**Background**

Players who travel with a solid-body electric guitar need a hard carrying case that survives vans, stages and storage. Music shops want one case that fits the common models and stacks in a stockroom. We make cases and luggage: we have forming, presswork, foam, woodworking, covering and assembly departments, and regular suppliers of mouldings, castings, extrusions, wire parts, textiles, plating and standard hardware.

**Goals**

- Take guitars 990 to 1010 mm long, 3.5 to 4.5 kg, with a body up to 460 x 330 x 45 mm plus strap buttons, a neck 43 to 58 mm wide, and bridge and knobs up to 25 mm above the body.
- Keep at least 10 mm of soft lining between the guitar and anything hard.
- Carry strap, cable and tools apart from the guitar.
- Stack flat, and stand on a long edge.
- Open on a table, the lid stays up unaided and the empty case does not tip.

**Constraints**

- Volume: 20,000 a year.
- Outside, shut, with all fittings: at most 1200 x 460 x 155 mm.
- Empty mass: at most 6 kg.
- One-hand carrying. The handle bears 350 N without yielding; the hand opening is at least 90 mm long and 35 mm deep.
- Each catch closes with 15 to 40 N at the thumb.
- The case stays shut when a knock throws a 4.5 kg guitar at the lid with 12 g.
- Service from -20 to 60 °C, in dust and splashes. Immersion is not required.
- Factory cost: about €45. Tooling for the whole case: at most €250,000.

# The design

**Fitting the guitar into 380 mm**

The guitar sets the inside. A 330 mm body needs some play and sloped walls, so I make the cavity 340 mm wide at its mouth and about 332 mm at 45 mm deep. It is 488 mm long, for a 460 mm body and two strap buttons. From the middle outwards, each side then has 170 mm of cavity, 2 mm of plush, nearly 10 mm of foam, 2 mm of plush again, a 1 mm gap and a 5.2 mm rim. That makes 190 mm, so the case is 380 mm wide. A rim 3 mm wider would take a third of that foam.

A case shaped to the guitar would be lighter, but it stacks badly and leaves no room for accessories. I choose a rectangle, 1080 mm long with 85 mm corners, and put three pockets beside the neck and headstock. The base is 65 mm deep: 45 for the body, 2 of plush, 15.7 of foam and 2.3 of shell. The lid is 58 mm deep, with a 33 mm relief over bridge and knobs. The neck lies on a rest 14 mm down, and the headstock hangs in a 49 mm well. Two low domes in the lid press up to 3 mm on the body's bass side, clear of the strings.

**The shell**

The two shells have about 1.08 m² of skin. In 6 mm plywood at 600 kg/m³ that is 3.9 kg, against 2.6 kg for 2.3 mm ABS, and the difference alone breaks the 6 kg limit. Injection moulding would give ribs and bosses, but two moulds over a metre long would take most of the tooling budget. Vacuum forming needs one-sided tools, and 40,000 shells a year suit it. It asks for 3 degrees of draft, large radii, one wall and holes drilled afterwards. Each sheet stretches to about 1.4 times its area, so it starts near 3.2 mm.

Two skids, 7 mm high, stiffen each broad face and carry the case when it lies flat. Four rubber feet on the hinge side stand 8 mm proud of the hinges.

**A rim that closes and a lid that stays up**

A trimmed plastic edge is too floppy to close against. Each shell gets a 6063 aluminium extrusion, bent round the corners and crimped on. The base's tongue, 2 mm wide and 2.2 mm high, enters a 2.6 mm groove in the lid, and flat shoulders beside it are the stop.

Three hinges have their pins on the parting plane, 4 mm behind the rim, so the groove swings off the tongue without touching it. One leaf, used both ways up, serves all six places.

The lid weighs about 2.5 kg and balances near 79 degrees, so I let it open to 95. A stop in the hinges would act at only 2.8 mm from the pin: a 50 N shove at the lid's edge, 384 mm out, would put 50 x 384 / (3 x 2.8) = 2,300 N on each. A polyester ribbon at the headstock end has a 66 mm lever and sees 290 N, which falls mostly on the nearest hinge. It is 236 mm between rivets and folds inside.

**Pulling the halves together**

Snap catches hold a lid but do not draw it down. I use three draw latches. The loop's pivot sits 8 mm from the lever's pin. With the lever square to the wall, pivot and keeper seat are 40.4 mm apart; shut, they are 47.0 mm apart. So each latch draws 6.6 mm, and it ends 8.8 degrees past dead centre, where the loop's ends land on the bracket.

At 12 g the guitar pushes with 530 N. The hinges take about half, but the guitar's weight lies towards the body end, so the latch there may see about 170 N. The loop is therefore short enough that it and the walls spring by 1.2 mm, which I estimate at 170 to 210 N. This pull passes 1.0 mm inside the lever's pin, so freeing the lever takes about 200 x 1.0 / 20 = 10 N at its tip.

Bracket, lever, keeper and hinge leaf are all stamped from 1.2 mm steel strip in progressive dies and chromed. At 60,000 latches a year the dies pay, and one strip keeps buying simple. The loop is 2.2 mm stainless spring wire.

**Carrying ten kilos**

Case and guitar weigh 9.9 kg, or 97 N, so 350 N leaves room for a jerk. The handle goes on the base, which holds the guitar, so the latches and hinges carry little more than the lid. A guitar that balances 200 to 250 mm towards the body end moves the common centre 90 to 115 mm that way, so the handle sits at 108 mm. The price is that the empty case hangs head-down.

The handle is injection-moulded polypropylene and swings on 4 mm pins in two zinc castings. Four rivets hold these through the wall to a galvanised strip, 240 x 30 x 1.5 mm, which spreads the pull. Hanging, the handle ends 4 mm above the table.

**Lining and assembly**

The foam must pass the rim and then fill the shell behind it, so it gives 1 mm a side on the way in. Polystyrene could stay dented there. I mould semi-rigid polyurethane at 40 kg/m³, with flutes that slide past the rivets, and cover it with polyester plush.

Rivets, washers and feet are bought; 34 rivets need only two lengths. The shells are formed, trimmed and drilled, and the rims crimped on. Latches, hinges and handle are pinned on the bench. Latches, feet and handle are riveted to the base and keepers and feet to the lid, then the hinges join the halves and the ribbon follows. The covered linings are glued in last and hide every rivet tail.

**Check against the brief**

- Guitar sizes: met. The room is 1030 mm long at its mouth and about 1022 mm at depth, for 1010; 80 mm wide at the neck, for 58; and 33 mm high over bridge and knobs, for 25.
- Soft lining of 10 mm: met, nearly 13 mm at worst, where a hinge leaf presses into the plush beside the body.
- Accessories, stacking and standing: met by pockets, skids and feet. The pockets measure 66 x 384, 111 x 296 and 62 x 98 mm, the skids lie alike on both faces, and the feet stand 73 mm apart across the rim, with the guitar's weight between them.
- Lid stays up: met, 16 degrees past balance, but 25 N x 53 / 384 = 3.5 N at its edge starts it shut. The open, empty case balances about 34 mm inside the rear skid's edge.
- Size: met, 1080 x 413 x 137 mm with handle and feet, for 1200 x 460 x 155.
- Mass: met by calculation at 5.4 kg. The foam is about 1.2 kg of that; at twice the density the case would miss 6 kg. Weigh the first linings.
- Handle load: to be tested. I estimate about 40 MPa in the backing strip, and twice that if the foam's glue lets go of the wall.
- One-hand carrying: met, with the handle within about 30 mm of the loaded centre for guitars of 3.5 to 4.5 kg.
- Hand opening: met, 104 mm long between the legs and about 44 mm deep in the middle with the handle out. Near the wall the pins' peened ends stand 91 mm apart, which sets the mounts' spacing of 118 mm: at 116 mm the ends would be 89 mm apart and miss by 1 mm.
- Closing force: an estimated 17 to 21 N at nominal sizes, but missed on a latch at the slack end of its tolerance, which closes with about 10 N. Measure first samples. Before release the loops must come in graded lengths, each latch being chosen by gauging its rimmed shells, which adds labour. The samples must also set the steps between grades and how short the middle one is, for at 17 N just 0.15 mm less spring leaves at most 17 x 1.05 / 1.2 = 14.9 N. The grades are not in the model yet: it still has loops of one length.
- 12 g knock: to be tested. On a slack latch the rims may part by about 0.5 mm for a moment, with the tongue still in its groove. A tight latch may pull 295 N, not far below the 320 N or so at which the wire takes a set.
- Temperature: to be tested, above all the glue and the latch pull at 60 °C.
- Dust and splashes: to be tested. The tongue is cut away for 60 mm at each hinge, where only the knuckles and the meeting plush close the gap.
- Cost and tooling: not costed. Vacuum forming, the shared strip, the single hinge leaf and the bought fixings serve them, but both must be worked out against €45 a case and €250,000 before release.

Three more trade-offs: the lid must be pressed to within 1.8 mm of shut before a loop passes its hook; the neck has no pad above it and is held through the body, which the domes clamp only if it is over 42 mm thick, so thinner ones need a packing piece that is not in the model yet; and the shell's corners form thinner than 2.3 mm and must be measured.

design.py (build123d, millimetres) builds the pieces and their assembly, and ends with product, the parts list, where each made piece names the folder of its shop programs.

FILE: design.py
"""Moulded hard case for a solid-body electric guitar: open, hinges at -x, headstock end at -y."""
from functools import cache
from math import asin, cos, degrees, dist, pi, radians, sin, tan

from build123d import *


BASE, LID = -1, 1  # the way each half runs from the parting plane; "deep" is measured that way, "out" from a shell's wall
FRONT, BACK, HEAD_END = 0, 180, -90
POSE = 84
OPEN = 95  # past upright, the ribbon is taut and the lid's weight lies 53 behind the hinges

# Shells
LENGTH, WIDTH, CORNER = 1080, 380, 85
DEPTH = {BASE: 65, LID: 58}
WALL, DRAFT, SHELL_R = 2.3, 3, 15
SLOPE = tan(radians(DRAFT))
RIB_L, RIB_W, RIB_H, RIB_X = 860, 50, 7, 132  # two skids stiffen each broad face
RIM_Z = DEPTH[BASE] + RIB_H

# Stamped fittings, all of one strip, and their fixings
T, BEND_R = 1.2, 0.8
ROOT = T + BEND_R
RIVET_D, HOLE_D, WASHER_T, PIN_D, PIN_HOLE = 4, 4.2, 0.8, 3, 3.2

# Valances: a slot for the shell under a groove (lid) or a tongue (base)
VAL_W, VAL_H, SKIN, LAND = 5.2, 10.5, 1.2, 1.3
GROOVE = PIN_HOLE / 2 + T  # its floor is also the hinge leaves' seat
SLOT_DEEP, TONGUE_W, TONGUE_H = 4.2, 2, 2.2
SPLAY, TOOTH, TOOTH_DEEP = 12, 0.4, 8  # the inner leg is extruded splayed; crimping sets it upright and sinks its tooth into the shell
BUTT = 0.5  # the ends meet under the middle hinge

# Linings: outlines are (x, y, corner radius) on the face of the plush
PLUSH = 2  # with its pile pressed flat
LINING_IN = VAL_W + 1  # the pile fills the gap, and the hinge leaves press into it
LEDGE_DEEP, LEDGE_H, CORNER_CUT = 13, 5, 86  # under the valance the foam stands out to the shell's four walls; the plush runs on down only in the corners
POCKET_DRAFT, EDGE_R, FLOOR_R = 5, 5, 4
BODY_DEEP, POCKET_DEEP, WELL_DEEP, NECK_DEEP, RELIEF_DEEP = 45, 38, 30, 14, 33
HEAD_DEEP = 49  # a tilted headstock and its tuners hang clear
NECK_W, REST_W = 80, 104
HEAD = [(NECK_W / 2, -308, 50), (80, -362, 25), (56, -445, 120), (56, -516, 14)]
HEADSTOCK = HEAD + [(-x, y, r) for x, y, r in HEAD[::-1]]
TREBLE_SIDE = [(-NECK_W / 2, 188, 19), (-86, 196, 19), (-110, 70, 17), (-157, 178, 70), (-111, 276, 90), (-181, 420, 70)]
BASS_SIDE = [(180, 400, 85), (119, 262, 110), (143, 125, 120), (116, 26, 22), (70, 26, 22), (72, 106, 15), (NECK_W / 2, 106, 15)]
ROOM = {BASE: HEADSTOCK + TREBLE_SIDE + [(-116, 514, 75), (116, 514, 90)] + BASS_SIDE,  # for a body up to 330 wide and 460 long, with a strap button at each end
        LID: HEADSTOCK + TREBLE_SIDE + [(-114, 524, 45), (-56, 466, 25), (52, 466, 12)]}  # clears strings, bridge and knobs
FLOOR = {BASE: [(-420, HEAD_DEEP, 200), (-284, BODY_DEEP, 10), (-262, NECK_DEEP, 20), (68, NECK_DEEP, 10), (76, BODY_DEEP, 8)],  # (y, deep, radius): the neck's rest
         LID: [(-410, 19, 60), (-345, RELIEF_DEEP, 60)]}
REAR_POCKET, FRONT_POCKET, WELL = (-164, -98, -316, 68, 12), (53, 164, -288, 8, 16), (95, 157, -440, -342, 20)  # x0, x1, y0, y1, radius
POCKETS = {BASE: [(REAR_POCKET, POCKET_DEEP), (FRONT_POCKET, POCKET_DEEP), (WELL, WELL_DEEP)], LID: [(REAR_POCKET, POCKET_DEEP)]}
PADS, PAD_H = (FRONT_POCKET, WELL), 6  # shut, the two linings meet round every pocket, and the lid's pads enter these two
DOMES, DOME_R, DOME_H = ((108, 120), (108, 400)), 100, 3  # two low domes in the lid press the guitar's body onto its floor

# Draw latches
LATCH_Y = (-418, -58, 418)
BRACKET_W, BRACKET_H, BRACKET_TOP = 22, 12, 1
EAR_TOP, EAR_END, EAR_SPAN, EAR_PITCH, EAR_DEEP = 12, 40, 48, 35, 28
PIVOT_DEEP, PIVOT_OUT, CRANK = 22, 6, 8
LEVER_L, LEVER_BACK, EYE_R, TAIL, TAIL_R = 20, 5.6, 3.6, 5, 3.5
LEVER_W = BRACKET_W - 2 * T  # peening the pin draws the cheeks onto the lever, so that it stays where it is put
THROW, DROOP = 95, 15
KEEPER_W, KEEPER_H, KEEPER_SPAN, KEEPER_PITCH = 12, 10, 39, 26
KEEPER_TOP, KEEPER_DEEP, KEEPER_END = 11.5, 21.5, 28
SEAT_DEEP, SEAT_OUT, LIP = 16.5, 5.2, 2.5
WIRE, WIRE_HOLE, LOOP_W, LOOP_R, STUB_R, STUB = 2.2, 2.6, 36, 12, 8, 7
PINCH_W, PINCH_T, PINCH_PLAY = 4, 1, 0.2  # inside the lever's cheeks the loop's ends are pinched flat, wider than their holes, so that it can't spread
PRELOAD = 1.2  # latched, with all play taken up, loop and walls spring so much and hold the lever past centre

# Hinges
HINGE_Y, HINGE_L, AXIS_OUT = (-405, 0, 405), 58, 4
END_PLAY, CURL, CUT_BACK = 0.4, 300, 2.8
KNUCKLE_L = (HINGE_L - 3 * END_PLAY) / 4
KNUCKLES = [-HINGE_L / 2 + k * (KNUCKLE_L + END_PLAY) for k in (1, 3)]  # where each begins
LEAF_IN = 6.9
LEAF_WRAP, LEAF_END, HINGE_PITCH, HINGE_DEEP = 97, 29, 38, 22  # the leaves' fixing

# Handle, feet and ribbon
HANDLE_Y, HANDLE_PITCH, HANDLE_DROP = 108, 118, 53
LEG_W, GRIP_H, HANDLE_T, HANDLE_WALL, HANDLE_HOLE = 14, 20, 16, 3.4, 4.5
SEAM_PITCH, SEAM_W, SEAM_DEEP = 76, 1, 0.4  # a seam marks each end of the grip
MOUNT_L, MOUNT_W, MOUNT_T, MOUNT_PITCH, MOUNT_DEEP, REBATE = 54, 19, 3, 38, 17, 1.4
LUG_T, LUG_W, LUG_R, LUG_OUT, LUG_UP, LUG_GAP = 5, 11, 5, 12, 3, 15
BACKING_L, BACKING_W, BACKING_T, BACKING_R, BACKING_TOP = 240, 30, 1.5, 4, 11  # a strip inside the wall takes all four of the mounts' rivets
FOOT_Y, FOOT_DEEP, FOOT_D, FOOT_H = (-368, 368), {BASE: 40, LID: 33}, 20, 18  # beside the outer hinges, and 8 proud of them
FOOT_WEB = MOUNT_T + BACKING_T - WASHER_T  # feet and mounts take the same rivet
RIBBON_X, RIBBON_DEEP, RIBBON_W, RIBBON_T, RIBBON_TAIL = -62, 31, 20, 1.2, 10
RIBBON_FLAT, FOLD_R, FOLD_TOP = 6, 1.8, 1.5  # its slack lies in a fold beside each rivet
RIVET_FLUTE, LEAF_FLUTE, BACKING_FLUTE, RIBBON_FLUTE = (8, 4), (HINGE_L, 2), (BACKING_L, BACKING_T), (62, 7.5)  # (wide, deep) in the foam's sides

# Pins: diameter and grip; their heads in diameters
PINS = {"Latch pin": (PIN_D, BRACKET_W), "Hinge pin": (PIN_D, HINGE_L + END_PLAY), "Handle pin": (RIVET_D, LUG_GAP + 2 * LUG_T)}
HEAD_D, HEAD_H, PEEN_D, PEEN_H = 1.7, 0.4, 1.5, 0.25

AXIS = Vector(-WIDTH / 2 - AXIS_OUT, 0, RIM_Z)
PLACE = {BASE: Pos(0, 0, RIM_Z), LID: Pos(AXIS) * Rot(0, -POSE, 0) * Pos(-AXIS.X, 0, 0)}


def wall(half, side, along, deep=0):
    """A place on a shell's outer wall: Z points out of it and Y toward the rim."""
    x, y = (along, -LENGTH / 2 + SKIN) if side == HEAD_END else ((WIDTH / 2 - SKIN) * cos(radians(side)), along)
    return Pos(x, y) * Rot(0, 0, side) * Rot(0, 90 - half * DRAFT, 0) * Rot(0, 0, -90 * half) * Pos(0, -deep)


def pair(place, pitch):
    return [place * Pos(s * pitch / 2, 0) for s in (-1, 1)]


def rivet_holes(half):
    """For each kind of fitting, its rivets' places on the shell."""
    latch = (EAR_DEEP, EAR_PITCH) if half == BASE else (KEEPER_DEEP, KEEPER_PITCH)
    return {
        "latch": [p for y in LATCH_Y for p in pair(wall(half, FRONT, y, latch[0]), latch[1])],
        "hinge": [p for y in HINGE_Y for p in pair(wall(half, BACK, y, HINGE_DEEP), HINGE_PITCH)],
        "ribbon": [wall(half, HEAD_END, RIBBON_X, RIBBON_DEEP)],
        "foot": [wall(half, BACK, y, FOOT_DEEP[half]) for y in FOOT_Y],
        "mount": [p for m in pair(wall(BASE, FRONT, HANDLE_Y, MOUNT_DEEP), HANDLE_PITCH) for p in pair(m, MOUNT_PITCH)] * (half == BASE),
    }


def facing(half, part):
    """Halves are drawn rim down, as the lid lies; the base's pieces are turned rim up."""
    return part if half == LID else part.mirror(Plane.XY)


def outline(corners, grow=0):
    """A face from (x, y, corner radius)."""
    with BuildSketch(mode=Mode.PRIVATE) as shape:
        with BuildLine():
            Polyline([c[:2] for c in corners], close=True)
        make_face()
        for x, y, r in corners:
            if r:
                fillet(shape.vertices().sort_by_distance((x, y, 0))[0], r)
        if grow:
            offset(amount=grow)
    face = shape.face()
    return face if face.normal_at().Z > 0 else -face


def oblong(x0, x1, y0, y1, r):
    return [(x0, y0, r), (x1, y0, r), (x1, y1, r), (x0, y1, r)]


def level(part, z):
    """The edges that lie at one height."""
    return part.edges().filter_by(lambda e: abs(e.bounding_box().min.Z - z) + abs(e.bounding_box().max.Z - z) < 0.01)


def plug(face, z, height, angle, radius):
    """A prism that narrows from z upward, its top edge rounded."""
    with BuildPart(mode=Mode.PRIVATE) as prism:
        extrude(Pos(0, 0, z) * face, height)
        draft(prism.faces().filter_by(Plane.XY, reverse=True), Plane.XY.offset(z), angle)
        if radius:
            fillet(level(prism, z + height), radius)
    return prism.part


@cache
def shell_form(half, under):
    """The solid within a shell's outer face, or within its inner face if under is the wall."""
    inset, deep = SKIN + under, DEPTH[half] - under
    with BuildPart() as form:
        with BuildSketch():
            RectangleRounded(WIDTH - 2 * inset, LENGTH - 2 * inset, CORNER - inset)
        extrude(amount=deep, taper=DRAFT)
        fillet(level(form, deep), SHELL_R - under)
        with BuildSketch(Plane.XY.offset(deep)):
            with Locations((-RIB_X, 0), (RIB_X, 0)):
                SlotOverall(RIB_L - under, RIB_W - under, rotation=90)
        extrude(amount=RIB_H, taper=40)
        fillet(level(form, deep + RIB_H), 7 - under)
        fillet([e for e in level(form, deep) if abs(abs(e.center().X) - RIB_X) <= RIB_W / 2 and abs(e.center().Y) <= RIB_L / 2], 4 + under)
    return form.part


def make_shell(half):
    with BuildPart() as blank:
        add(shell_form(half, 0))
        add(shell_form(half, WALL), mode=Mode.SUBTRACT)
        split(bisect_by=Plane.XY.offset(SLOT_DEEP))
    with BuildPart() as shell:
        add(facing(half, blank.part))
        with Locations(*sum(rivet_holes(half).values(), [])):
            Cylinder(HOLE_D / 2, 4 * WALL, mode=Mode.SUBTRACT)
    return shell.part


def valance_section(half, splay):
    """(in from the outer edge, deep); the outer leg leans with the shell."""
    a, b, leg = (VAL_W - TONGUE_W) / 2, (VAL_W + TONGUE_W) / 2, VAL_W - SKIN
    tongue = [(a, 0), (a, -TONGUE_H + 0.8), (a + 0.5, -TONGUE_H), (b - 0.5, -TONGUE_H), (b, -TONGUE_H + 0.8), (b, 0)]
    groove = [(LAND, 0), (LAND, GROOVE), (VAL_W - LAND, GROOVE), (VAL_W - LAND, 0)]
    inner = [(VAL_W, SLOT_DEEP), (VAL_W, VAL_H), (leg, VAL_H), (leg, TOOTH_DEEP + 1.2), (leg - TOOTH, TOOTH_DEEP), (leg, TOOTH_DEEP), (leg, SLOT_DEEP)]
    outer = [(SKIN, SLOT_DEEP), (SKIN, VAL_H), (0, VAL_H)]
    return [(0, 0), *(tongue if half == BASE else groove), (VAL_W, 0),
            *[(i + (d - SLOT_DEEP) * tan(radians(splay)), d) for i, d in inner], *[(i + d * SLOPE, d) for i, d in outer]]


def make_valance(half, splay=0):
    with BuildPart() as valance:
        with BuildLine() as path:
            x, y = WIDTH / 2, LENGTH / 2
            FilletPolyline((-x, BUTT / 2), (-x, y), (x, y), (x, -y), (-x, -y), (-x, -BUTT / 2), radius=CORNER)
        with BuildSketch(Plane.XZ.offset(-BUTT / 2)):
            Polygon([(i - x, half * d) for i, d in valance_section(half, splay)], align=None)
        sweep(path=path.wire())
        with Locations([(-x, y) for y in HINGE_Y]):  # seats for the hinge leaves
            Box(4 * VAL_W, HINGE_L + 2, 2 * GROOVE, mode=Mode.SUBTRACT)
    return valance.part


def ledged(half, face, height, up, down):
    """A block that is widest at the ledge: it rises by height with the draft up, and runs to the floor with the draft down."""
    return plug(face, -LEDGE_DEEP, height, up, 0).mirror(Plane.XY) + plug(face, LEDGE_DEEP, DEPTH[half] - WALL - LEDGE_DEEP, down, SHELL_R - WALL)


@cache
def lining_block(half, under):
    """The lining before its pockets: to the face of the plush, or to the foam if under is the plush's thickness."""
    x, y = WIDTH / 2 - LINING_IN, LENGTH / 2 - LINING_IN
    with BuildPart(mode=Mode.PRIVATE) as block:
        add(ledged(half, outline(oblong(-x, x, -y, y, CORNER - LINING_IN), -under), LEDGE_DEEP - under, 1, 0.5))
        if under:
            x, y = (size / 2 - SKIN - WALL - LEDGE_DEEP * SLOPE for size in (WIDTH, LENGTH))
            side = [(x - CORNER_CUT, -y, 0), (x, CORNER_CUT - y, 0), (x, y - CORNER_CUT, 0), (x - CORNER_CUT, y, 0)]
            add(ledged(half, outline(side + [(-u, -v, r) for u, v, r in side]), LEDGE_H, 45, DRAFT))
    return block.part


@cache
def flutes(half):
    """They let the foam slide down past what is riveted to the walls."""
    holes = rivet_holes(half)
    cuts = [(p, RIBBON_FLUTE if kind == "ribbon" else RIVET_FLUTE) for kind in holes for p in holes[kind]]
    cuts += [(wall(half, BACK, y), LEAF_FLUTE) for y in HINGE_Y] + [(wall(BASE, FRONT, HANDLE_Y), BACKING_FLUTE)] * (half == BASE)
    with BuildPart(mode=Mode.PRIVATE) as room:
        for place, (wide, deep) in cuts:
            a, b = wide / 2, wide / 2 + deep + WALL
            with BuildSketch(Plane(place * Rot(90, 0, 0))):
                Polygon((-a, -WALL - deep), (a, -WALL - deep), (b, 0), (-b, 0), align=None)
            extrude(amount=DEPTH[BASE], both=True)
    return split(facing(half, room.part), Plane.XY.offset(LEDGE_DEEP - LEDGE_H), mode=Mode.PRIVATE)


def guitar_room(half, under):
    """The room for the guitar: its outline, sunk to a floor that rises and falls along the case."""
    end, (_, first, _), (_, last, _) = LENGTH / 2, FLOOR[half][0], FLOOR[half][-1]
    side = [(-end, 0, 0), (-end, first, 0), *FLOOR[half], (end, last, 0), (end, 0, 0)]
    with BuildPart(mode=Mode.PRIVATE) as room:
        extrude(Plane.YZ * outline(side, under), WIDTH, both=True)
        extrude(outline(oblong(REST_W / 2, WIDTH, 0, end, 0)), last + under)  # the bass horn lies as deep as the body
        add(plug(outline(ROOM[half], under), under, HEAD_DEEP + 1, POCKET_DRAFT, 0), mode=Mode.INTERSECT)
        walls = room.faces().filter_by(lambda f: abs(f.normal_at().Z - sin(radians(POCKET_DRAFT))) < 0.001)
        rims = [e for f in walls for e in f.edges()]
        fillet([e for e in rims if e.bounding_box().min.Z > under + 1], FLOOR_R + under)
    return room.part


@cache
def lining(half, under):
    with BuildPart(mode=Mode.PRIVATE) as form:
        add(lining_block(half, under))
        add(guitar_room(half, under), mode=Mode.SUBTRACT)
        for box, deep in POCKETS[half]:
            add(plug(outline(oblong(*box), under), under, deep, POCKET_DRAFT, FLOOR_R + under), mode=Mode.SUBTRACT)
        fillet(level(form, under), EDGE_R - under)
        if half == LID:
            for pad in PADS:
                add(plug(outline(oblong(*pad), -under), -under, PAD_H, 15, EDGE_R - under).mirror(Plane.XY))
                fillet(level(form, under).filter_by(lambda e: pad[0] - 1 < e.center().X < pad[1] + 1 and pad[2] - 1 < e.center().Y < pad[3] + 1), 2 + under)
            with Locations([(x, y, DOME_R - DOME_H) for x, y in DOMES]):
                add(Solid.make_sphere(DOME_R - under).split(Plane.XY.offset(DOME_H - DOME_R + under + 1), Keep.BOTTOM))
    return form.part


def make_insert(half):
    with BuildPart() as insert:
        add(lining(half, PLUSH))
        add(flutes(half), mode=Mode.SUBTRACT)
    return facing(half, insert.part)


def make_plush(half):
    """Drawn over the insert and tucked down its sides, behind the valance."""
    with BuildPart() as plush:
        add(lining(half, 0))
        split(bisect_by=Plane.XY.offset((HEAD_DEEP if half == BASE else POCKET_DEEP) + PLUSH), keep=Keep.BOTTOM)
        add(lining(half, PLUSH), mode=Mode.SUBTRACT)
    return facing(half, plush.part)


def hat(width, height, span):
    """The section of a strip bent to a roof, two cheeks and two ears."""
    a, b, top = span / 2, (width - T) / 2, height - T / 2
    with BuildSketch(mode=Mode.PRIVATE) as section:
        with BuildLine():
            FilletPolyline((-a, T / 2), (-b, T / 2), (-b, top), (b, top), (b, T / 2), (a, T / 2), radius=BEND_R + T / 2)
        trace(line_width=T)
    return Plane.XZ * section.sketch


# The latch, shut, as (deep, out) on the base's front wall: the loop's ends lie nearer the wall than the line from seat to pivot
SHUT = (PIVOT_DEEP + CRANK * sin(radians(THROW)), PIVOT_OUT + CRANK * cos(radians(THROW)))
SEAT = (wall(BASE, FRONT, 0).inverse() * wall(LID, FRONT, 0, SEAT_DEEP) * Pos(0, 0, SEAT_OUT)).position
LOOP_L = dist(SHUT, (-SEAT.Y, SEAT.Z)) - (WIRE_HOLE - WIRE + PIN_HOLE - PIN_D) / 2 - PRELOAD
LEDGE = SHUT[1] - WIRE / 2  # the loop's ends land here and stop the lever
ROOF_END = PIVOT_DEEP - LEVER_BACK  # the lever's back meets this edge when open
CHEEK = BRACKET_H - ROOT - 0.5
BRACKET_NEAR = [(BRACKET_TOP, ROOT + 1, 1), (EAR_TOP, ROOT + 1, 0.5)]  # a cheek's edges as (deep, out, radius); this one clears the valance
BRACKET_FAR = [(ROOF_END, CHEEK, 0), (PIVOT_DEEP + 4, CHEEK, 3), (PIVOT_DEEP + 4, LEDGE, 0.5), (EAR_END, LEDGE, 1)]


def make_bracket():
    with BuildPart() as bracket:
        extrude(hat(BRACKET_W, BRACKET_H, EAR_SPAN), EAR_END, dir=(0, -1, 0))
        side = BRACKET_NEAR + [(EAR_TOP, -1, 0), (EAR_END, -1, 0)] + BRACKET_FAR[::-1] + [(ROOF_END, BRACKET_H, 0), (BRACKET_TOP, BRACKET_H, 0)]
        extrude(Plane.YZ * outline([(-d, z, r) for d, z, r in side]), EAR_SPAN, both=True, mode=Mode.INTERSECT)
        fillet(bracket.edges().filter_by(Axis.Z).filter_by(lambda e: abs(e.center().X) > EAR_SPAN / 2 - 0.1), 10)
        with Locations(pair(Pos(0, -EAR_DEEP), EAR_PITCH)):
            Hole(HOLE_D / 2)
        with Locations(Pos(0, -PIVOT_DEEP, PIVOT_OUT) * Rot(0, 90, 0)):
            Hole(PIN_HOLE / 2)
    return bracket.part


LEVER_SIDE = [(-EYE_R, -EYE_R, 3.4), (CRANK + EYE_R - 1, -EYE_R, 3), (LEVER_L - TAIL, LEVER_BACK - ROOT, 0)]


def make_lever():
    """Its pivot is X; it points along Z, its back toward Y."""
    b, back = (LEVER_W - T) / 2, LEVER_BACK - T / 2
    with BuildPart() as lever:
        with BuildSketch(Plane.XY.offset(-EYE_R)):
            with BuildLine():
                FilletPolyline((-b, -EYE_R), (-b, back), (b, back), (b, -EYE_R), radius=BEND_R + T / 2)
            trace(line_width=T)
        extrude(amount=EYE_R + LEVER_L - TAIL)
        side = LEVER_SIDE + [(LEVER_L - TAIL, LEVER_BACK + 1, 0), (-EYE_R, LEVER_BACK + 1, 0)]
        extrude(Plane.YZ * outline([(y, z, r) for z, y, r in side]), LEVER_W, both=True, mode=Mode.INTERSECT)
        tail = LEVER_W / 2 - ROOT - 0.5
        extrude(Plane.XZ.offset(-LEVER_BACK) * outline([(-tail, 0, 0), (tail, 0, 0), (tail, LEVER_L, TAIL_R), (-tail, LEVER_L, TAIL_R)]), T, dir=(0, -1, 0))
        for z, d in ((0, PIN_HOLE), (CRANK, WIRE_HOLE)):
            with Locations(Pos(0, 0, z) * Rot(0, 90, 0)):
                Hole(d / 2)
    return lever.part


def make_loop(pinched=True):
    x, tip, shoulder = LOOP_W / 2, LOOP_W / 2 - STUB_R - STUB, LEVER_W / 2 - T - PINCH_PLAY
    with BuildPart() as loop:
        with BuildLine() as path:
            FilletPolyline((-tip, 0), (-x, 0), (-x, -LOOP_L), (x, -LOOP_L), (x, 0), (tip, 0), radius=[STUB_R, LOOP_R, LOOP_R, STUB_R])
        with BuildSketch(Plane.YZ.offset(-tip)):
            Circle(WIRE / 2)
        sweep(path=path.wire())
        if pinched:
            Box(2 * shoulder, PINCH_W, PINCH_W, mode=Mode.SUBTRACT)
            with BuildSketch(Plane.YZ.offset(-shoulder), Plane.YZ.offset(tip)):
                SlotOverall(PINCH_W, PINCH_T, rotation=90)
            extrude(amount=shoulder - tip)
    return loop.part


NOTCH = WIRE / 2 + 0.5
KEEPER_SIDE = [(KEEPER_END, SEAT_OUT - NOTCH, 1), (SEAT_DEEP - WIRE / 2, SEAT_OUT - NOTCH, 1.3), (SEAT_DEEP - WIRE / 2, SEAT_OUT + NOTCH, 1.3), (SEAT_DEEP + LIP, SEAT_OUT + NOTCH, 0.8)]


def make_keeper():
    with BuildPart() as keeper:
        extrude(hat(KEEPER_W, KEEPER_H, KEEPER_SPAN), KEEPER_END, dir=(0, -1, 0))
        side = KEEPER_SIDE + [(SEAT_DEEP + LIP, KEEPER_H + 1, 0), (KEEPER_TOP, KEEPER_H + 1, 0), (KEEPER_TOP, -1, 0), (KEEPER_END, -1, 0)]
        extrude(Plane.YZ * outline([(-d, z, r) for d, z, r in side]), KEEPER_SPAN, both=True, mode=Mode.INTERSECT)
        fillet(keeper.edges().filter_by(Axis.Z).filter_by(lambda e: abs(e.center().X) > KEEPER_SPAN / 2 - 0.1), 6)
        with Locations(pair(Pos(0, -KEEPER_DEEP), KEEPER_PITCH)):
            Hole(HOLE_D / 2)
    return keeper.part

def leaf_line():
    """The leaf's middle line (x from the pin, z) on the base: over the rim, down past the valance, and along the wall."""
    z, run = -(PIN_HOLE + T) / 2, -1 / tan(radians(LEAF_WRAP))
    at_wall = lambda deep: AXIS_OUT + SKIN + WALL + T / 2 + deep * SLOPE
    knee = (AXIS_OUT + LEAF_IN - run * z - at_wall(0)) / (run + SLOPE)
    return [(0, z), (AXIS_OUT + LEAF_IN, z), (at_wall(knee), -knee), (at_wall(LEAF_END), -LEAF_END)]

def make_leaf():
    points = leaf_line()
    with BuildPart() as leaf:
        with BuildSketch(Plane.XZ):
            with BuildLine():
                FilletPolyline((CUT_BACK, points[0][1]), *points[1:], radius=BEND_R + T / 2)
            trace(line_width=T)
        extrude(amount=HINGE_L / 2, both=True)
        with BuildSketch(*[Plane.XZ.offset(-y) for y in KNUCKLES]):
            with BuildLine():
                Line((CUT_BACK, points[0][1]), points[0])
                CenterArc((0, 0), -points[0][1], -90, -CURL)
            trace(line_width=T)
        extrude(amount=-KNUCKLE_L)
        fillet(leaf.edges().filter_by(lambda e: abs(e.length - T) < 0.01).group_by(Axis.Z)[0], 4)
        with Locations(pair(Pos(-AXIS.X, 0) * wall(BASE, BACK, 0, HINGE_DEEP), HINGE_PITCH)):
            Cylinder(HOLE_D / 2, 2 * (WALL + 2 * T), mode=Mode.SUBTRACT)
    return leaf.part


@cache
def mount_casting():
    with BuildPart(mode=Mode.PRIVATE) as mount:
        with BuildSketch():
            SlotOverall(MOUNT_L, MOUNT_W)
        extrude(amount=MOUNT_T)
        with Locations((0, MOUNT_DEEP - VAL_H - 0.5)):  # it laps over the valance
            Box(MOUNT_L, MOUNT_W, 2 * REBATE, align=(Align.CENTER, Align.MIN, Align.CENTER), mode=Mode.SUBTRACT)
        lug = plug(outline(oblong(-LUG_T / 2, LUG_T / 2, -LUG_W / 2, LUG_W / 2, 0)), MOUNT_T, LUG_OUT + LUG_R - MOUNT_T, 1, 0)
        with Locations(pair(Pos(0, LUG_UP), LUG_GAP + LUG_T)):
            add(lug.fillet(LUG_R, level(lug, LUG_OUT + LUG_R).filter_by(Axis.X)))
        fillet(level(mount, MOUNT_T).filter_by(lambda e: abs(abs(e.center().X) - (LUG_GAP + LUG_T) / 2) < LUG_T / 2 + 0.1 and abs(e.center().Y - LUG_UP) < LUG_W / 2 + 0.1), 0.5)
        with Locations(pair(Pos(), MOUNT_PITCH)):
            Hole(HOLE_D / 2)
    return mount.part


def make_mount():
    with BuildPart() as mount:
        add(mount_casting())
        with Locations(Pos(0, LUG_UP, LUG_OUT) * Rot(0, 90, 0)):
            Hole(HOLE_D / 2)
    return mount.part


def make_backing():
    with BuildPart() as backing:
        with BuildSketch():
            with Locations((0, MOUNT_DEEP - BACKING_TOP - BACKING_W / 2)):
                RectangleRounded(BACKING_L, BACKING_W, BACKING_R)
        extrude(amount=BACKING_T)
        with Locations([p for m in pair(Pos(), HANDLE_PITCH) for p in pair(m, MOUNT_PITCH)]):
            Hole(HOLE_D / 2)
    return backing.part


def handle_outline(inset, top):
    a, b = (HANDLE_PITCH + LEG_W) / 2 - inset, (HANDLE_PITCH - LEG_W) / 2 + inset
    low, high = inset - HANDLE_DROP, GRIP_H - HANDLE_DROP - inset
    return [(-a, top, 0), (-a, low, 25 - inset), (a, low, 25 - inset), (a, top, 0), (b, top, 0), (b, high, 9 + inset), (-b, high, 9 + inset), (-b, top, 0)]


@cache
def handle_form():
    with BuildPart(mode=Mode.PRIVATE) as form:
        for face, radius in ((Plane.XY, 5), (Plane.XY.rotated((0, 180, 0)), 2)):
            side = plug(outline(handle_outline(0, 7)), 0, HANDLE_T / 2, 1.5, 0)
            side = side.fillet(6.5, level(side, HANDLE_T / 2).group_by(Axis.Y)[-1])
            add(face * side.fillet(radius, level(side, HANDLE_T / 2).filter_by(lambda e: e.center().Y < -1)))
        grip = section(section_by=Plane.YZ, mode=Mode.PRIVATE).face()
        seam = grip - Face(grip.outer_wire().offset_2d(-SEAM_DEEP))
        for place in pair(Pos(), SEAM_PITCH):
            extrude(place * seam, SEAM_W / 2, both=True, mode=Mode.SUBTRACT)
    return form.part


@cache
def handle_moulding():
    with BuildPart(mode=Mode.PRIVATE) as handle:
        add(handle_form())
        add(plug(outline(handle_outline(HANDLE_WALL, 3.5)), -HANDLE_T / 2, HANDLE_T - HANDLE_WALL, 1, 1.5), mode=Mode.SUBTRACT)  # cored from the wall's side
    return handle.part


def make_handle():
    with BuildPart() as handle:
        add(handle_moulding())
        with Locations(Rot(0, 90, 0)):
            Hole(HANDLE_HOLE / 2)
    return handle.part


RIBBON_ENDS = [(PLACE[h] * rivet_holes(h)["ribbon"][0] * Pos(0, 0, -WALL)).position for h in (BASE, LID)]
RIBBON_PITCH = (RIBBON_ENDS[1] - RIBBON_ENDS[0]).length
RIBBON_L = (RIBBON_ENDS[0] - AXIS - (RIBBON_ENDS[1] - AXIS).rotate(Axis.Y, POSE - OPEN)).length  # from hole to hole, taut
FOLD_H = (RIBBON_L - RIBBON_PITCH) / 4 + (4 - pi) * FOLD_R


def make_ribbon():
    a, z = RIBBON_PITCH / 2 - RIBBON_FLAT - FOLD_R, RIBBON_T / 2
    b = a - 2 * FOLD_R - FOLD_TOP
    half = [(b, z), (b, z + FOLD_H), (a, z + FOLD_H), (a, z), (RIBBON_PITCH / 2 + RIBBON_TAIL, z)]
    with BuildPart() as ribbon:
        with BuildSketch(Plane.XZ):
            with BuildLine():
                FilletPolyline([(-x, z) for x, z in half[::-1]] + half, radius=FOLD_R)
            trace(line_width=RIBBON_T)
        extrude(amount=RIBBON_W / 2, both=True)
        fillet(ribbon.edges().filter_by(Axis.Z).filter_by(lambda e: abs(e.center().X) > RIBBON_PITCH / 2), 8)
        with Locations(pair(Pos(), RIBBON_PITCH)):
            Hole(HOLE_D / 2)
    return ribbon.part


def make_pin(d, grip):
    """Headed at one end; the other is peened after fitting."""
    with BuildPart() as pin:
        for across, start, length in ((HEAD_D * d, 0, HEAD_H * d), (d, 0, -grip), (PEEN_D * d, -grip, -PEEN_H * d)):
            with BuildSketch(Plane.XY.offset(start)):
                Circle(across / 2)
            extrude(amount=length)
        chamfer(level(pin, HEAD_H * d) + level(pin, -grip - PEEN_H * d), 0.1 * d)
    return pin.part


def make_rivet(grip, d=RIVET_D):
    """As set."""
    with BuildPart() as rivet:
        with BuildSketch(Plane.XZ):
            with BuildLine():
                r, h = 0.875 * d, 0.6 * d
                Polyline((r, 0), (d / 2, 0), (d / 2, -grip), (r, -grip))
                TangentArc((0, h), (r, 0), tangent=(1, 0))
                TangentArc((0, -grip - h), (r, -grip), tangent=(1, 0))
                Line((0, h), (0, -grip - h))
            make_face()
        revolve(axis=Axis.Z)
    return rivet.part


def make_washer(bore, outside, thick):
    with BuildPart() as washer:
        Cylinder(outside / 2, thick, align=(Align.CENTER, Align.CENTER, Align.MIN))
        Hole(bore / 2)
    return washer.part


def make_foot():
    with BuildPart() as foot:
        Cone(FOOT_D / 2, FOOT_D / 2 - 2, FOOT_H, align=(Align.CENTER, Align.CENTER, Align.MIN))
        fillet(level(foot, FOOT_H), 2)
        with Locations((0, 0, FOOT_H)):
            CounterBoreHole(HOLE_D / 2, 4.5, FOOT_H - FOOT_WEB)
    return foot.part


if __name__ == "__main__":
    bracket, lever, loop, keeper, leaf = make_bracket(), make_lever(), make_loop(), make_keeper(), make_leaf()
    mount, foot = make_mount(), make_foot()
    washer = make_washer(4.3, 9, WASHER_T)  # ISO 7089 M4
    short, long = T + WALL + WASHER_T, MOUNT_T + WALL + BACKING_T  # the rivets' grips
    rivet, long_rivet = make_rivet(short), make_rivet(long)
    latch_pin, hinge_pin, handle_pin = (make_pin(*sizes) for sizes in PINS.values())

    # For each fitting: how far its rivet's head and its washer's underside stand out from the shell; the mounts have the backing for a washer
    stacks = {"latch": (T, T - short), "hinge": (WASHER_T, 0), "ribbon": (0, -short), "foot": (FOOT_WEB, FOOT_WEB - long), "mount": (MOUNT_T, None)}
    fixings = [(kind, half, PLACE[half] * p) for kind in stacks for half in PLACE for p in rivet_holes(half)[kind]]
    heads = [p * Pos(0, 0, stacks[kind][0]) for kind, _, p in fixings]
    shorts = sum(kind not in ("foot", "mount") for kind, _, _ in fixings)

    latches = [PLACE[BASE] * wall(BASE, FRONT, y) for y in LATCH_Y]
    levers = [p * Pos(0, -PIVOT_DEEP, PIVOT_OUT) * Rot(DROOP, 0, 0) for p in latches]
    loops = [p * Pos(0, 0, CRANK) * Rot(-DRAFT - DROOP, 0, 0) for p in levers]
    seat = PLACE[BASE] * wall(BASE, FRONT, HANDLE_Y, MOUNT_DEEP)
    grip = seat * Pos(0, LUG_UP, LUG_OUT) * Rot(-DRAFT, 0, 0)
    ribbon = Plane(sum(RIBBON_ENDS, Vector()) / 2, x_dir=RIBBON_ENDS[1] - RIBBON_ENDS[0], z_dir=(0, 1, 0)).location

    assembly = Compound(children=[
        PLACE[BASE] * make_shell(BASE),  # Base shell-1
        PLACE[LID] * make_shell(LID),  # Lid shell-1
        PLACE[BASE] * make_valance(BASE),  # Base valance-1
        PLACE[LID] * make_valance(LID),  # Lid valance-1
        PLACE[BASE] * make_insert(BASE),  # Base insert-1
        PLACE[LID] * make_insert(LID),  # Lid insert-1
        PLACE[BASE] * make_plush(BASE),  # Base plush-1
        PLACE[LID] * make_plush(LID),  # Lid plush-1
        *[p * bracket for p in latches],  # Latch bracket
        *[p * lever for p in levers],  # Latch lever
        *[p * Pos(BRACKET_W / 2, 0) * Rot(0, 90, 0) * latch_pin for p in levers],  # Latch pin
        *[p * loop for p in loops],  # Latch loop
        *[PLACE[LID] * wall(LID, FRONT, y) * keeper for y in LATCH_Y],  # Keeper
        *[PLACE[h] * Pos(AXIS.X, y) * Rot(180 * (h == LID), 0, 0) * leaf for h in PLACE for y in HINGE_Y],  # Hinge leaf
        *[Pos(AXIS) * Pos(0, y - HINGE_L / 2 - END_PLAY) * Rot(90, 0, 0) * hinge_pin for y in HINGE_Y],  # Hinge pin
        *[p * mount for p in pair(seat, HANDLE_PITCH)],  # Handle mount
        *[seat * Pos(s * (HANDLE_PITCH / 2 + LUG_GAP / 2 + LUG_T), LUG_UP, LUG_OUT) * Rot(0, 90 * s, 0) * handle_pin for s in (-1, 1)],  # Handle pin
        seat * Pos(0, 0, -WALL - BACKING_T) * make_backing(),  # Handle backing-1
        grip * make_handle(),  # Handle-1
        ribbon * make_ribbon(),  # Ribbon-1
        *[p * foot for kind, _, p in fixings if kind == "foot"],  # Foot
        *[p * rivet for p in heads[:shorts]],  # Rivet
        *[p * long_rivet for p in heads[shorts:]],  # Long rivet
        *[p * Pos(0, 0, stacks[kind][1]) * washer for kind, _, p in fixings if kind != "mount"],  # Washer
    ])

    def copies(piece, *numbers):
        return [f"{piece}-{n}" for n in numbers or (1, 2, 3)]

    def normal(place):
        return Plane(place).z_dir

    def riveted(kind, half):
        """The steps that put on one kind of fitting's washers, or its backing, and set its rivets."""
        found = [(n, p) for n, (k, h, p) in enumerate(fixings, 1) if (k, h) == (kind, half)]
        out = normal(found[0][1])
        return [{"put": ["Handle backing-1"] if kind == "mount" else [f"Washer-{n}" for n, _ in found], "from": out if kind == "hinge" else -out, "travel": 15},
                {"put": [f"Rivet-{n}" if n <= shorts else f"Long rivet-{n - shorts}" for n, _ in found], "from": out, "travel": 25}]

    def fitted(half, name, latch, feet):
        """The steps that build one half, short of its hinges, ribbon and lining."""
        front, back = (normal(PLACE[half] * wall(half, side, 0)) for side in (FRONT, BACK))
        return [{"put": [f"{name} shell-1"]}, {"put": [f"{name} valance-1"], "from": mouth[half], "travel": 20},
                {"put": latch, "from": front, "travel": 30}, *riveted("latch", half),
                {"put": feet, "from": back, "travel": 20}, *riveted("foot", half)]

    mouth = {h: normal(PLACE[h]) * -h for h in PLACE}
    out = normal(seat)
    lid_steps = fitted(LID, "Lid", copies("Keeper"), copies("Foot", 3, 4))
    trio = (1, 2, 3)

    def latching(turn, swing=None):
        """All levers so far from square to the wall; their loops swung so far, or else lying in the keepers."""
        if swing is None:
            swing = 180 + degrees(asin((PIVOT_OUT + CRANK * cos(radians(turn)) - SEAT.Z) / LOOP_L)) - DRAFT + turn - DROOP
        return {f"{joint} {n}": at for n in trio for joint, at in (("lever", turn - DROOP), ("loop", swing))}

    plated = {"material": "steel DC01", "finish": "chrome"}
    halves = ("Base", "Lid")
    product = {
        "name": "Hard case for an electric guitar",
        "yearly": 20000,
        "pieces": {
            **{f"{h} shell": {"folder": f"{h.lower()}_shell", "material": "ABS", "finish": "#332e30 plastic"} for h in halves},
            **{f"{h} valance": {"folder": f"{h.lower()}_valance", "material": "aluminium 6063-T6", "finish": "aluminium", "set": True} for h in halves},
            **{f"{h} insert": {"folder": f"{h.lower()}_insert", "material": "foam", "finish": "white foam"} for h in halves},  # semi-rigid polyurethane of 40 kg/m3
            **{f"{h} plush": {"folder": f"{h.lower()}_plush", "material": "fabric", "finish": "#7a8db6 fabric"} for h in halves},
            "Latch bracket": {"folder": "latch_bracket", **plated},
            "Latch lever": {"folder": "latch_lever", **plated},
            "Latch loop": {"folder": "latch_loop", "material": "stainless spring steel 301", "finish": "polished stainless steel", "flexible": True, "set": True},
            "Keeper": {"folder": "keeper", **plated},
            "Hinge leaf": {"folder": "hinge_leaf", **plated},
            "Handle mount": {"folder": "handle_mount", "material": "zinc", "finish": "chrome"},
            "Handle backing": {"folder": "handle_backing", "material": "galvanised steel DX51D", "finish": "zinc steel"},
            "Handle": {"folder": "handle", "material": "PP", "finish": "#332e30 plastic"},
            "Ribbon": {"folder": "ribbon", "material": "fabric", "finish": "#1f5585 fabric"},
            **{pin: {"folder": pin.lower().replace(" ", "_"), "material": "cold-heading steel C10C", "finish": "nickel", "set": True} for pin in PINS},
            "Rivet": {"bought": f"RIVET {RIVET_D}x{short:g}"},
            "Long rivet": {"bought": f"RIVET {RIVET_D}x{long:g}"},
            "Washer": {"bought": "ISO7089 M4"},
            "Foot": {"bought": f"rubber case foot {FOOT_D} x {FOOT_H} with steel washer, for a 4 mm rivet", "material": "rubber", "finish": "black rubber", "grams": 6},
        },
        "bodies": {
            "base": ["Base shell-1"],
            "lid": [c for step in lid_steps + riveted("hinge", LID) + riveted("ribbon", LID) for c in step["put"]] + copies("Hinge leaf", 4, 5, 6) + ["Lid insert-1", "Lid plush-1"],
            **{f"lever {n}": [f"Latch lever-{n}"] for n in trio},
            **{f"loop {n}": [f"Latch loop-{n}"] for n in trio},
            "handle": ["Handle-1"],
        },
        "joins": [[f"{h} {a}-1", f"{h} {b}-1", how] for h in halves for a, b, how in (("valance", "shell", "crimp"), ("insert", "shell", "glue"), ("plush", "insert", "glue"))]
        + [["Base insert-1", "Handle backing-1", "glue"]]
        + [[f"{pin}-{n}", f"{piece}-{n}", "stake"] for pin, piece, count in (("Latch pin", "Latch bracket", 3), ("Hinge pin", "Hinge leaf", 3), ("Handle pin", "Handle mount", 2)) for n in trio[:count]]
        + [[f"Rivet-{shorts - 1}", "Base shell-1", "stake"], [f"Rivet-{shorts}", "Lid shell-1", "stake"]],  # these are set over the ribbon's washers
        "joints": [
            {"name": "lid", "type": "hinge", "on": "base", "moves": "lid", "at": AXIS, "axis": [0, 1, 0], "range": [POSE - OPEN, POSE], "holds_by": "hand"},  # open, it leans on the ribbon
            *[{"name": f"lever {n}", "type": "hinge", "on": "base", "moves": f"lever {n}", "at": p.position, "axis": [0, 1, 0], "range": [-DROOP, THROW - DROOP],
               "after": {f"loop {n}": 170}, "holds_by": [f"Latch bracket-{n}", f"Latch lever-{n}"]} for n, p in zip(trio, levers)],
            *[{"name": f"loop {n}", "type": "hinge", "on": f"lever {n}", "moves": f"loop {n}", "at": p.position, "axis": [0, -1, 0], "slack": True} for n, p in zip(trio, loops)],
            {"name": "handle", "type": "hinge", "on": "base", "moves": "handle", "at": grip.position, "axis": [0, -1, 0], "range": [-7.5, 185], "holds_by": "hand"},
        ],
        "stops": [{"joint": "lid", "at": POSE, "between": ["Lid valance-1", "Base valance-1"]},
                  *[{"joint": f"lever {n}", "at": at, "between": [f"Latch {piece}-{n}", f"Latch bracket-{n}"]} for n in trio for at, piece in ((-DROOP, "lever"), (THROW - DROOP, "loop"))]],
        "bends": [[f"Latch loop-{n}", f"Keeper-{n}"] for n in trio],
        "slings": [["Ribbon-1", "base", "lid"]],
        "carries": [{"on": ["Base insert-1"], "newtons": 45}],
        "spec": {"size": [LENGTH, None, None], "grams": 5400, "celsius": [-20, 60],
                 "loads": [{"on": "Handle-1", "newtons": 350, "way": [0, 0, -1], "at": (grip * Pos(0, GRIP_H - HANDLE_DROP)).position},
                           *[{"on": c, "newtons": 175, "way": [1, 0, 0]} for c in copies("Handle mount", 1, 2)]]},
        "order": [
            *[{"group": f"latch {n}", "steps": [{"put": [f"Latch lever-{n}"]},
                                                {"put": [f"Latch loop-{n}"], "from": [0, 0, -1], "travel": 25},  # sprung in one end at a time, then pinched in the bare lever
                                                {"put": [f"Latch bracket-{n}"], "from": [-1, 0, 1], "travel": 20},
                                                {"put": [f"Latch pin-{n}"], "from": [0, 1, 0], "travel": 30}]} for n in trio],
            {"group": "handle", "steps": [{"put": ["Handle-1"]}, {"put": copies("Handle mount", 1, 2), "from": -out, "travel": 25},
                                          {"put": ["Handle pin-1"], "from": [0, -1, 0], "travel": 30}, {"put": ["Handle pin-2"], "from": [0, 1, 0], "travel": 30}]},
            *[{"group": f"hinge {n}", "steps": [{"put": [f"Hinge leaf-{n}"]}, {"put": [f"Hinge leaf-{n + 3}"], "from": [-1, 0, 1], "travel": 20},
                                                {"put": [f"Hinge pin-{n}"], "from": [0, -1, 0], "travel": 65}]} for n in trio],  # pinned and peened on the bench
            {"group": "lid", "steps": lid_steps},
            *[{"group": f"{name} lining", "steps": [{"put": [f"{name} insert-1"]}, {"put": [f"{name} plush-1"], "from": mouth[h], "travel": 50}]} for name, h in zip(halves, PLACE)],
            *fitted(BASE, "Base", [f"@latch {n}" for n in trio], copies("Foot", 1, 2)),
            {"put": ["@handle"], "from": out, "travel": 30}, *riveted("mount", BASE),
            {"put": [f"@hinge {n}" for n in trio], "from": [1, 0, 0], "travel": 30}, *riveted("hinge", BASE),
            {"put": ["@lid"], "path": [Plane(PLACE[LID]).x_dir * -2, mouth[LID] * -40]}, *riveted("hinge", LID),
            {"put": ["Ribbon-1"], "from": [0, 1, 0], "travel": 30}, *riveted("ribbon", BASE), *riveted("ribbon", LID),
            *[{"put": [f"@{name} lining"], "from": mouth[h], "travel": 70} for name, h in zip(halves, PLACE)],
        ],
        "show": [
            {"move": {"lid": POSE}, "seconds": 1.3},
            {"move": latching(0, 120), "seconds": 0.4},
            {"move": latching(0), "seconds": 0.3},
            *[{"move": latching(THROW * k / 4), "seconds": 0.12, "steady": True} for k in (1, 2, 3, 4)],
            {"move": {"handle": 90}, "seconds": 0.6},
            {"move": {"handle": 0}, "seconds": 0.5},
            *[{"move": latching(THROW * k / 4), "seconds": 0.12, "steady": True} for k in (3, 2, 1, 0)],
            {"move": latching(0, 120), "seconds": 0.3},
            {"move": latching(DROOP, 0), "seconds": 0.4},
            {"move": {"lid": POSE - OPEN}, "seconds": 1.4},
        ],
    }
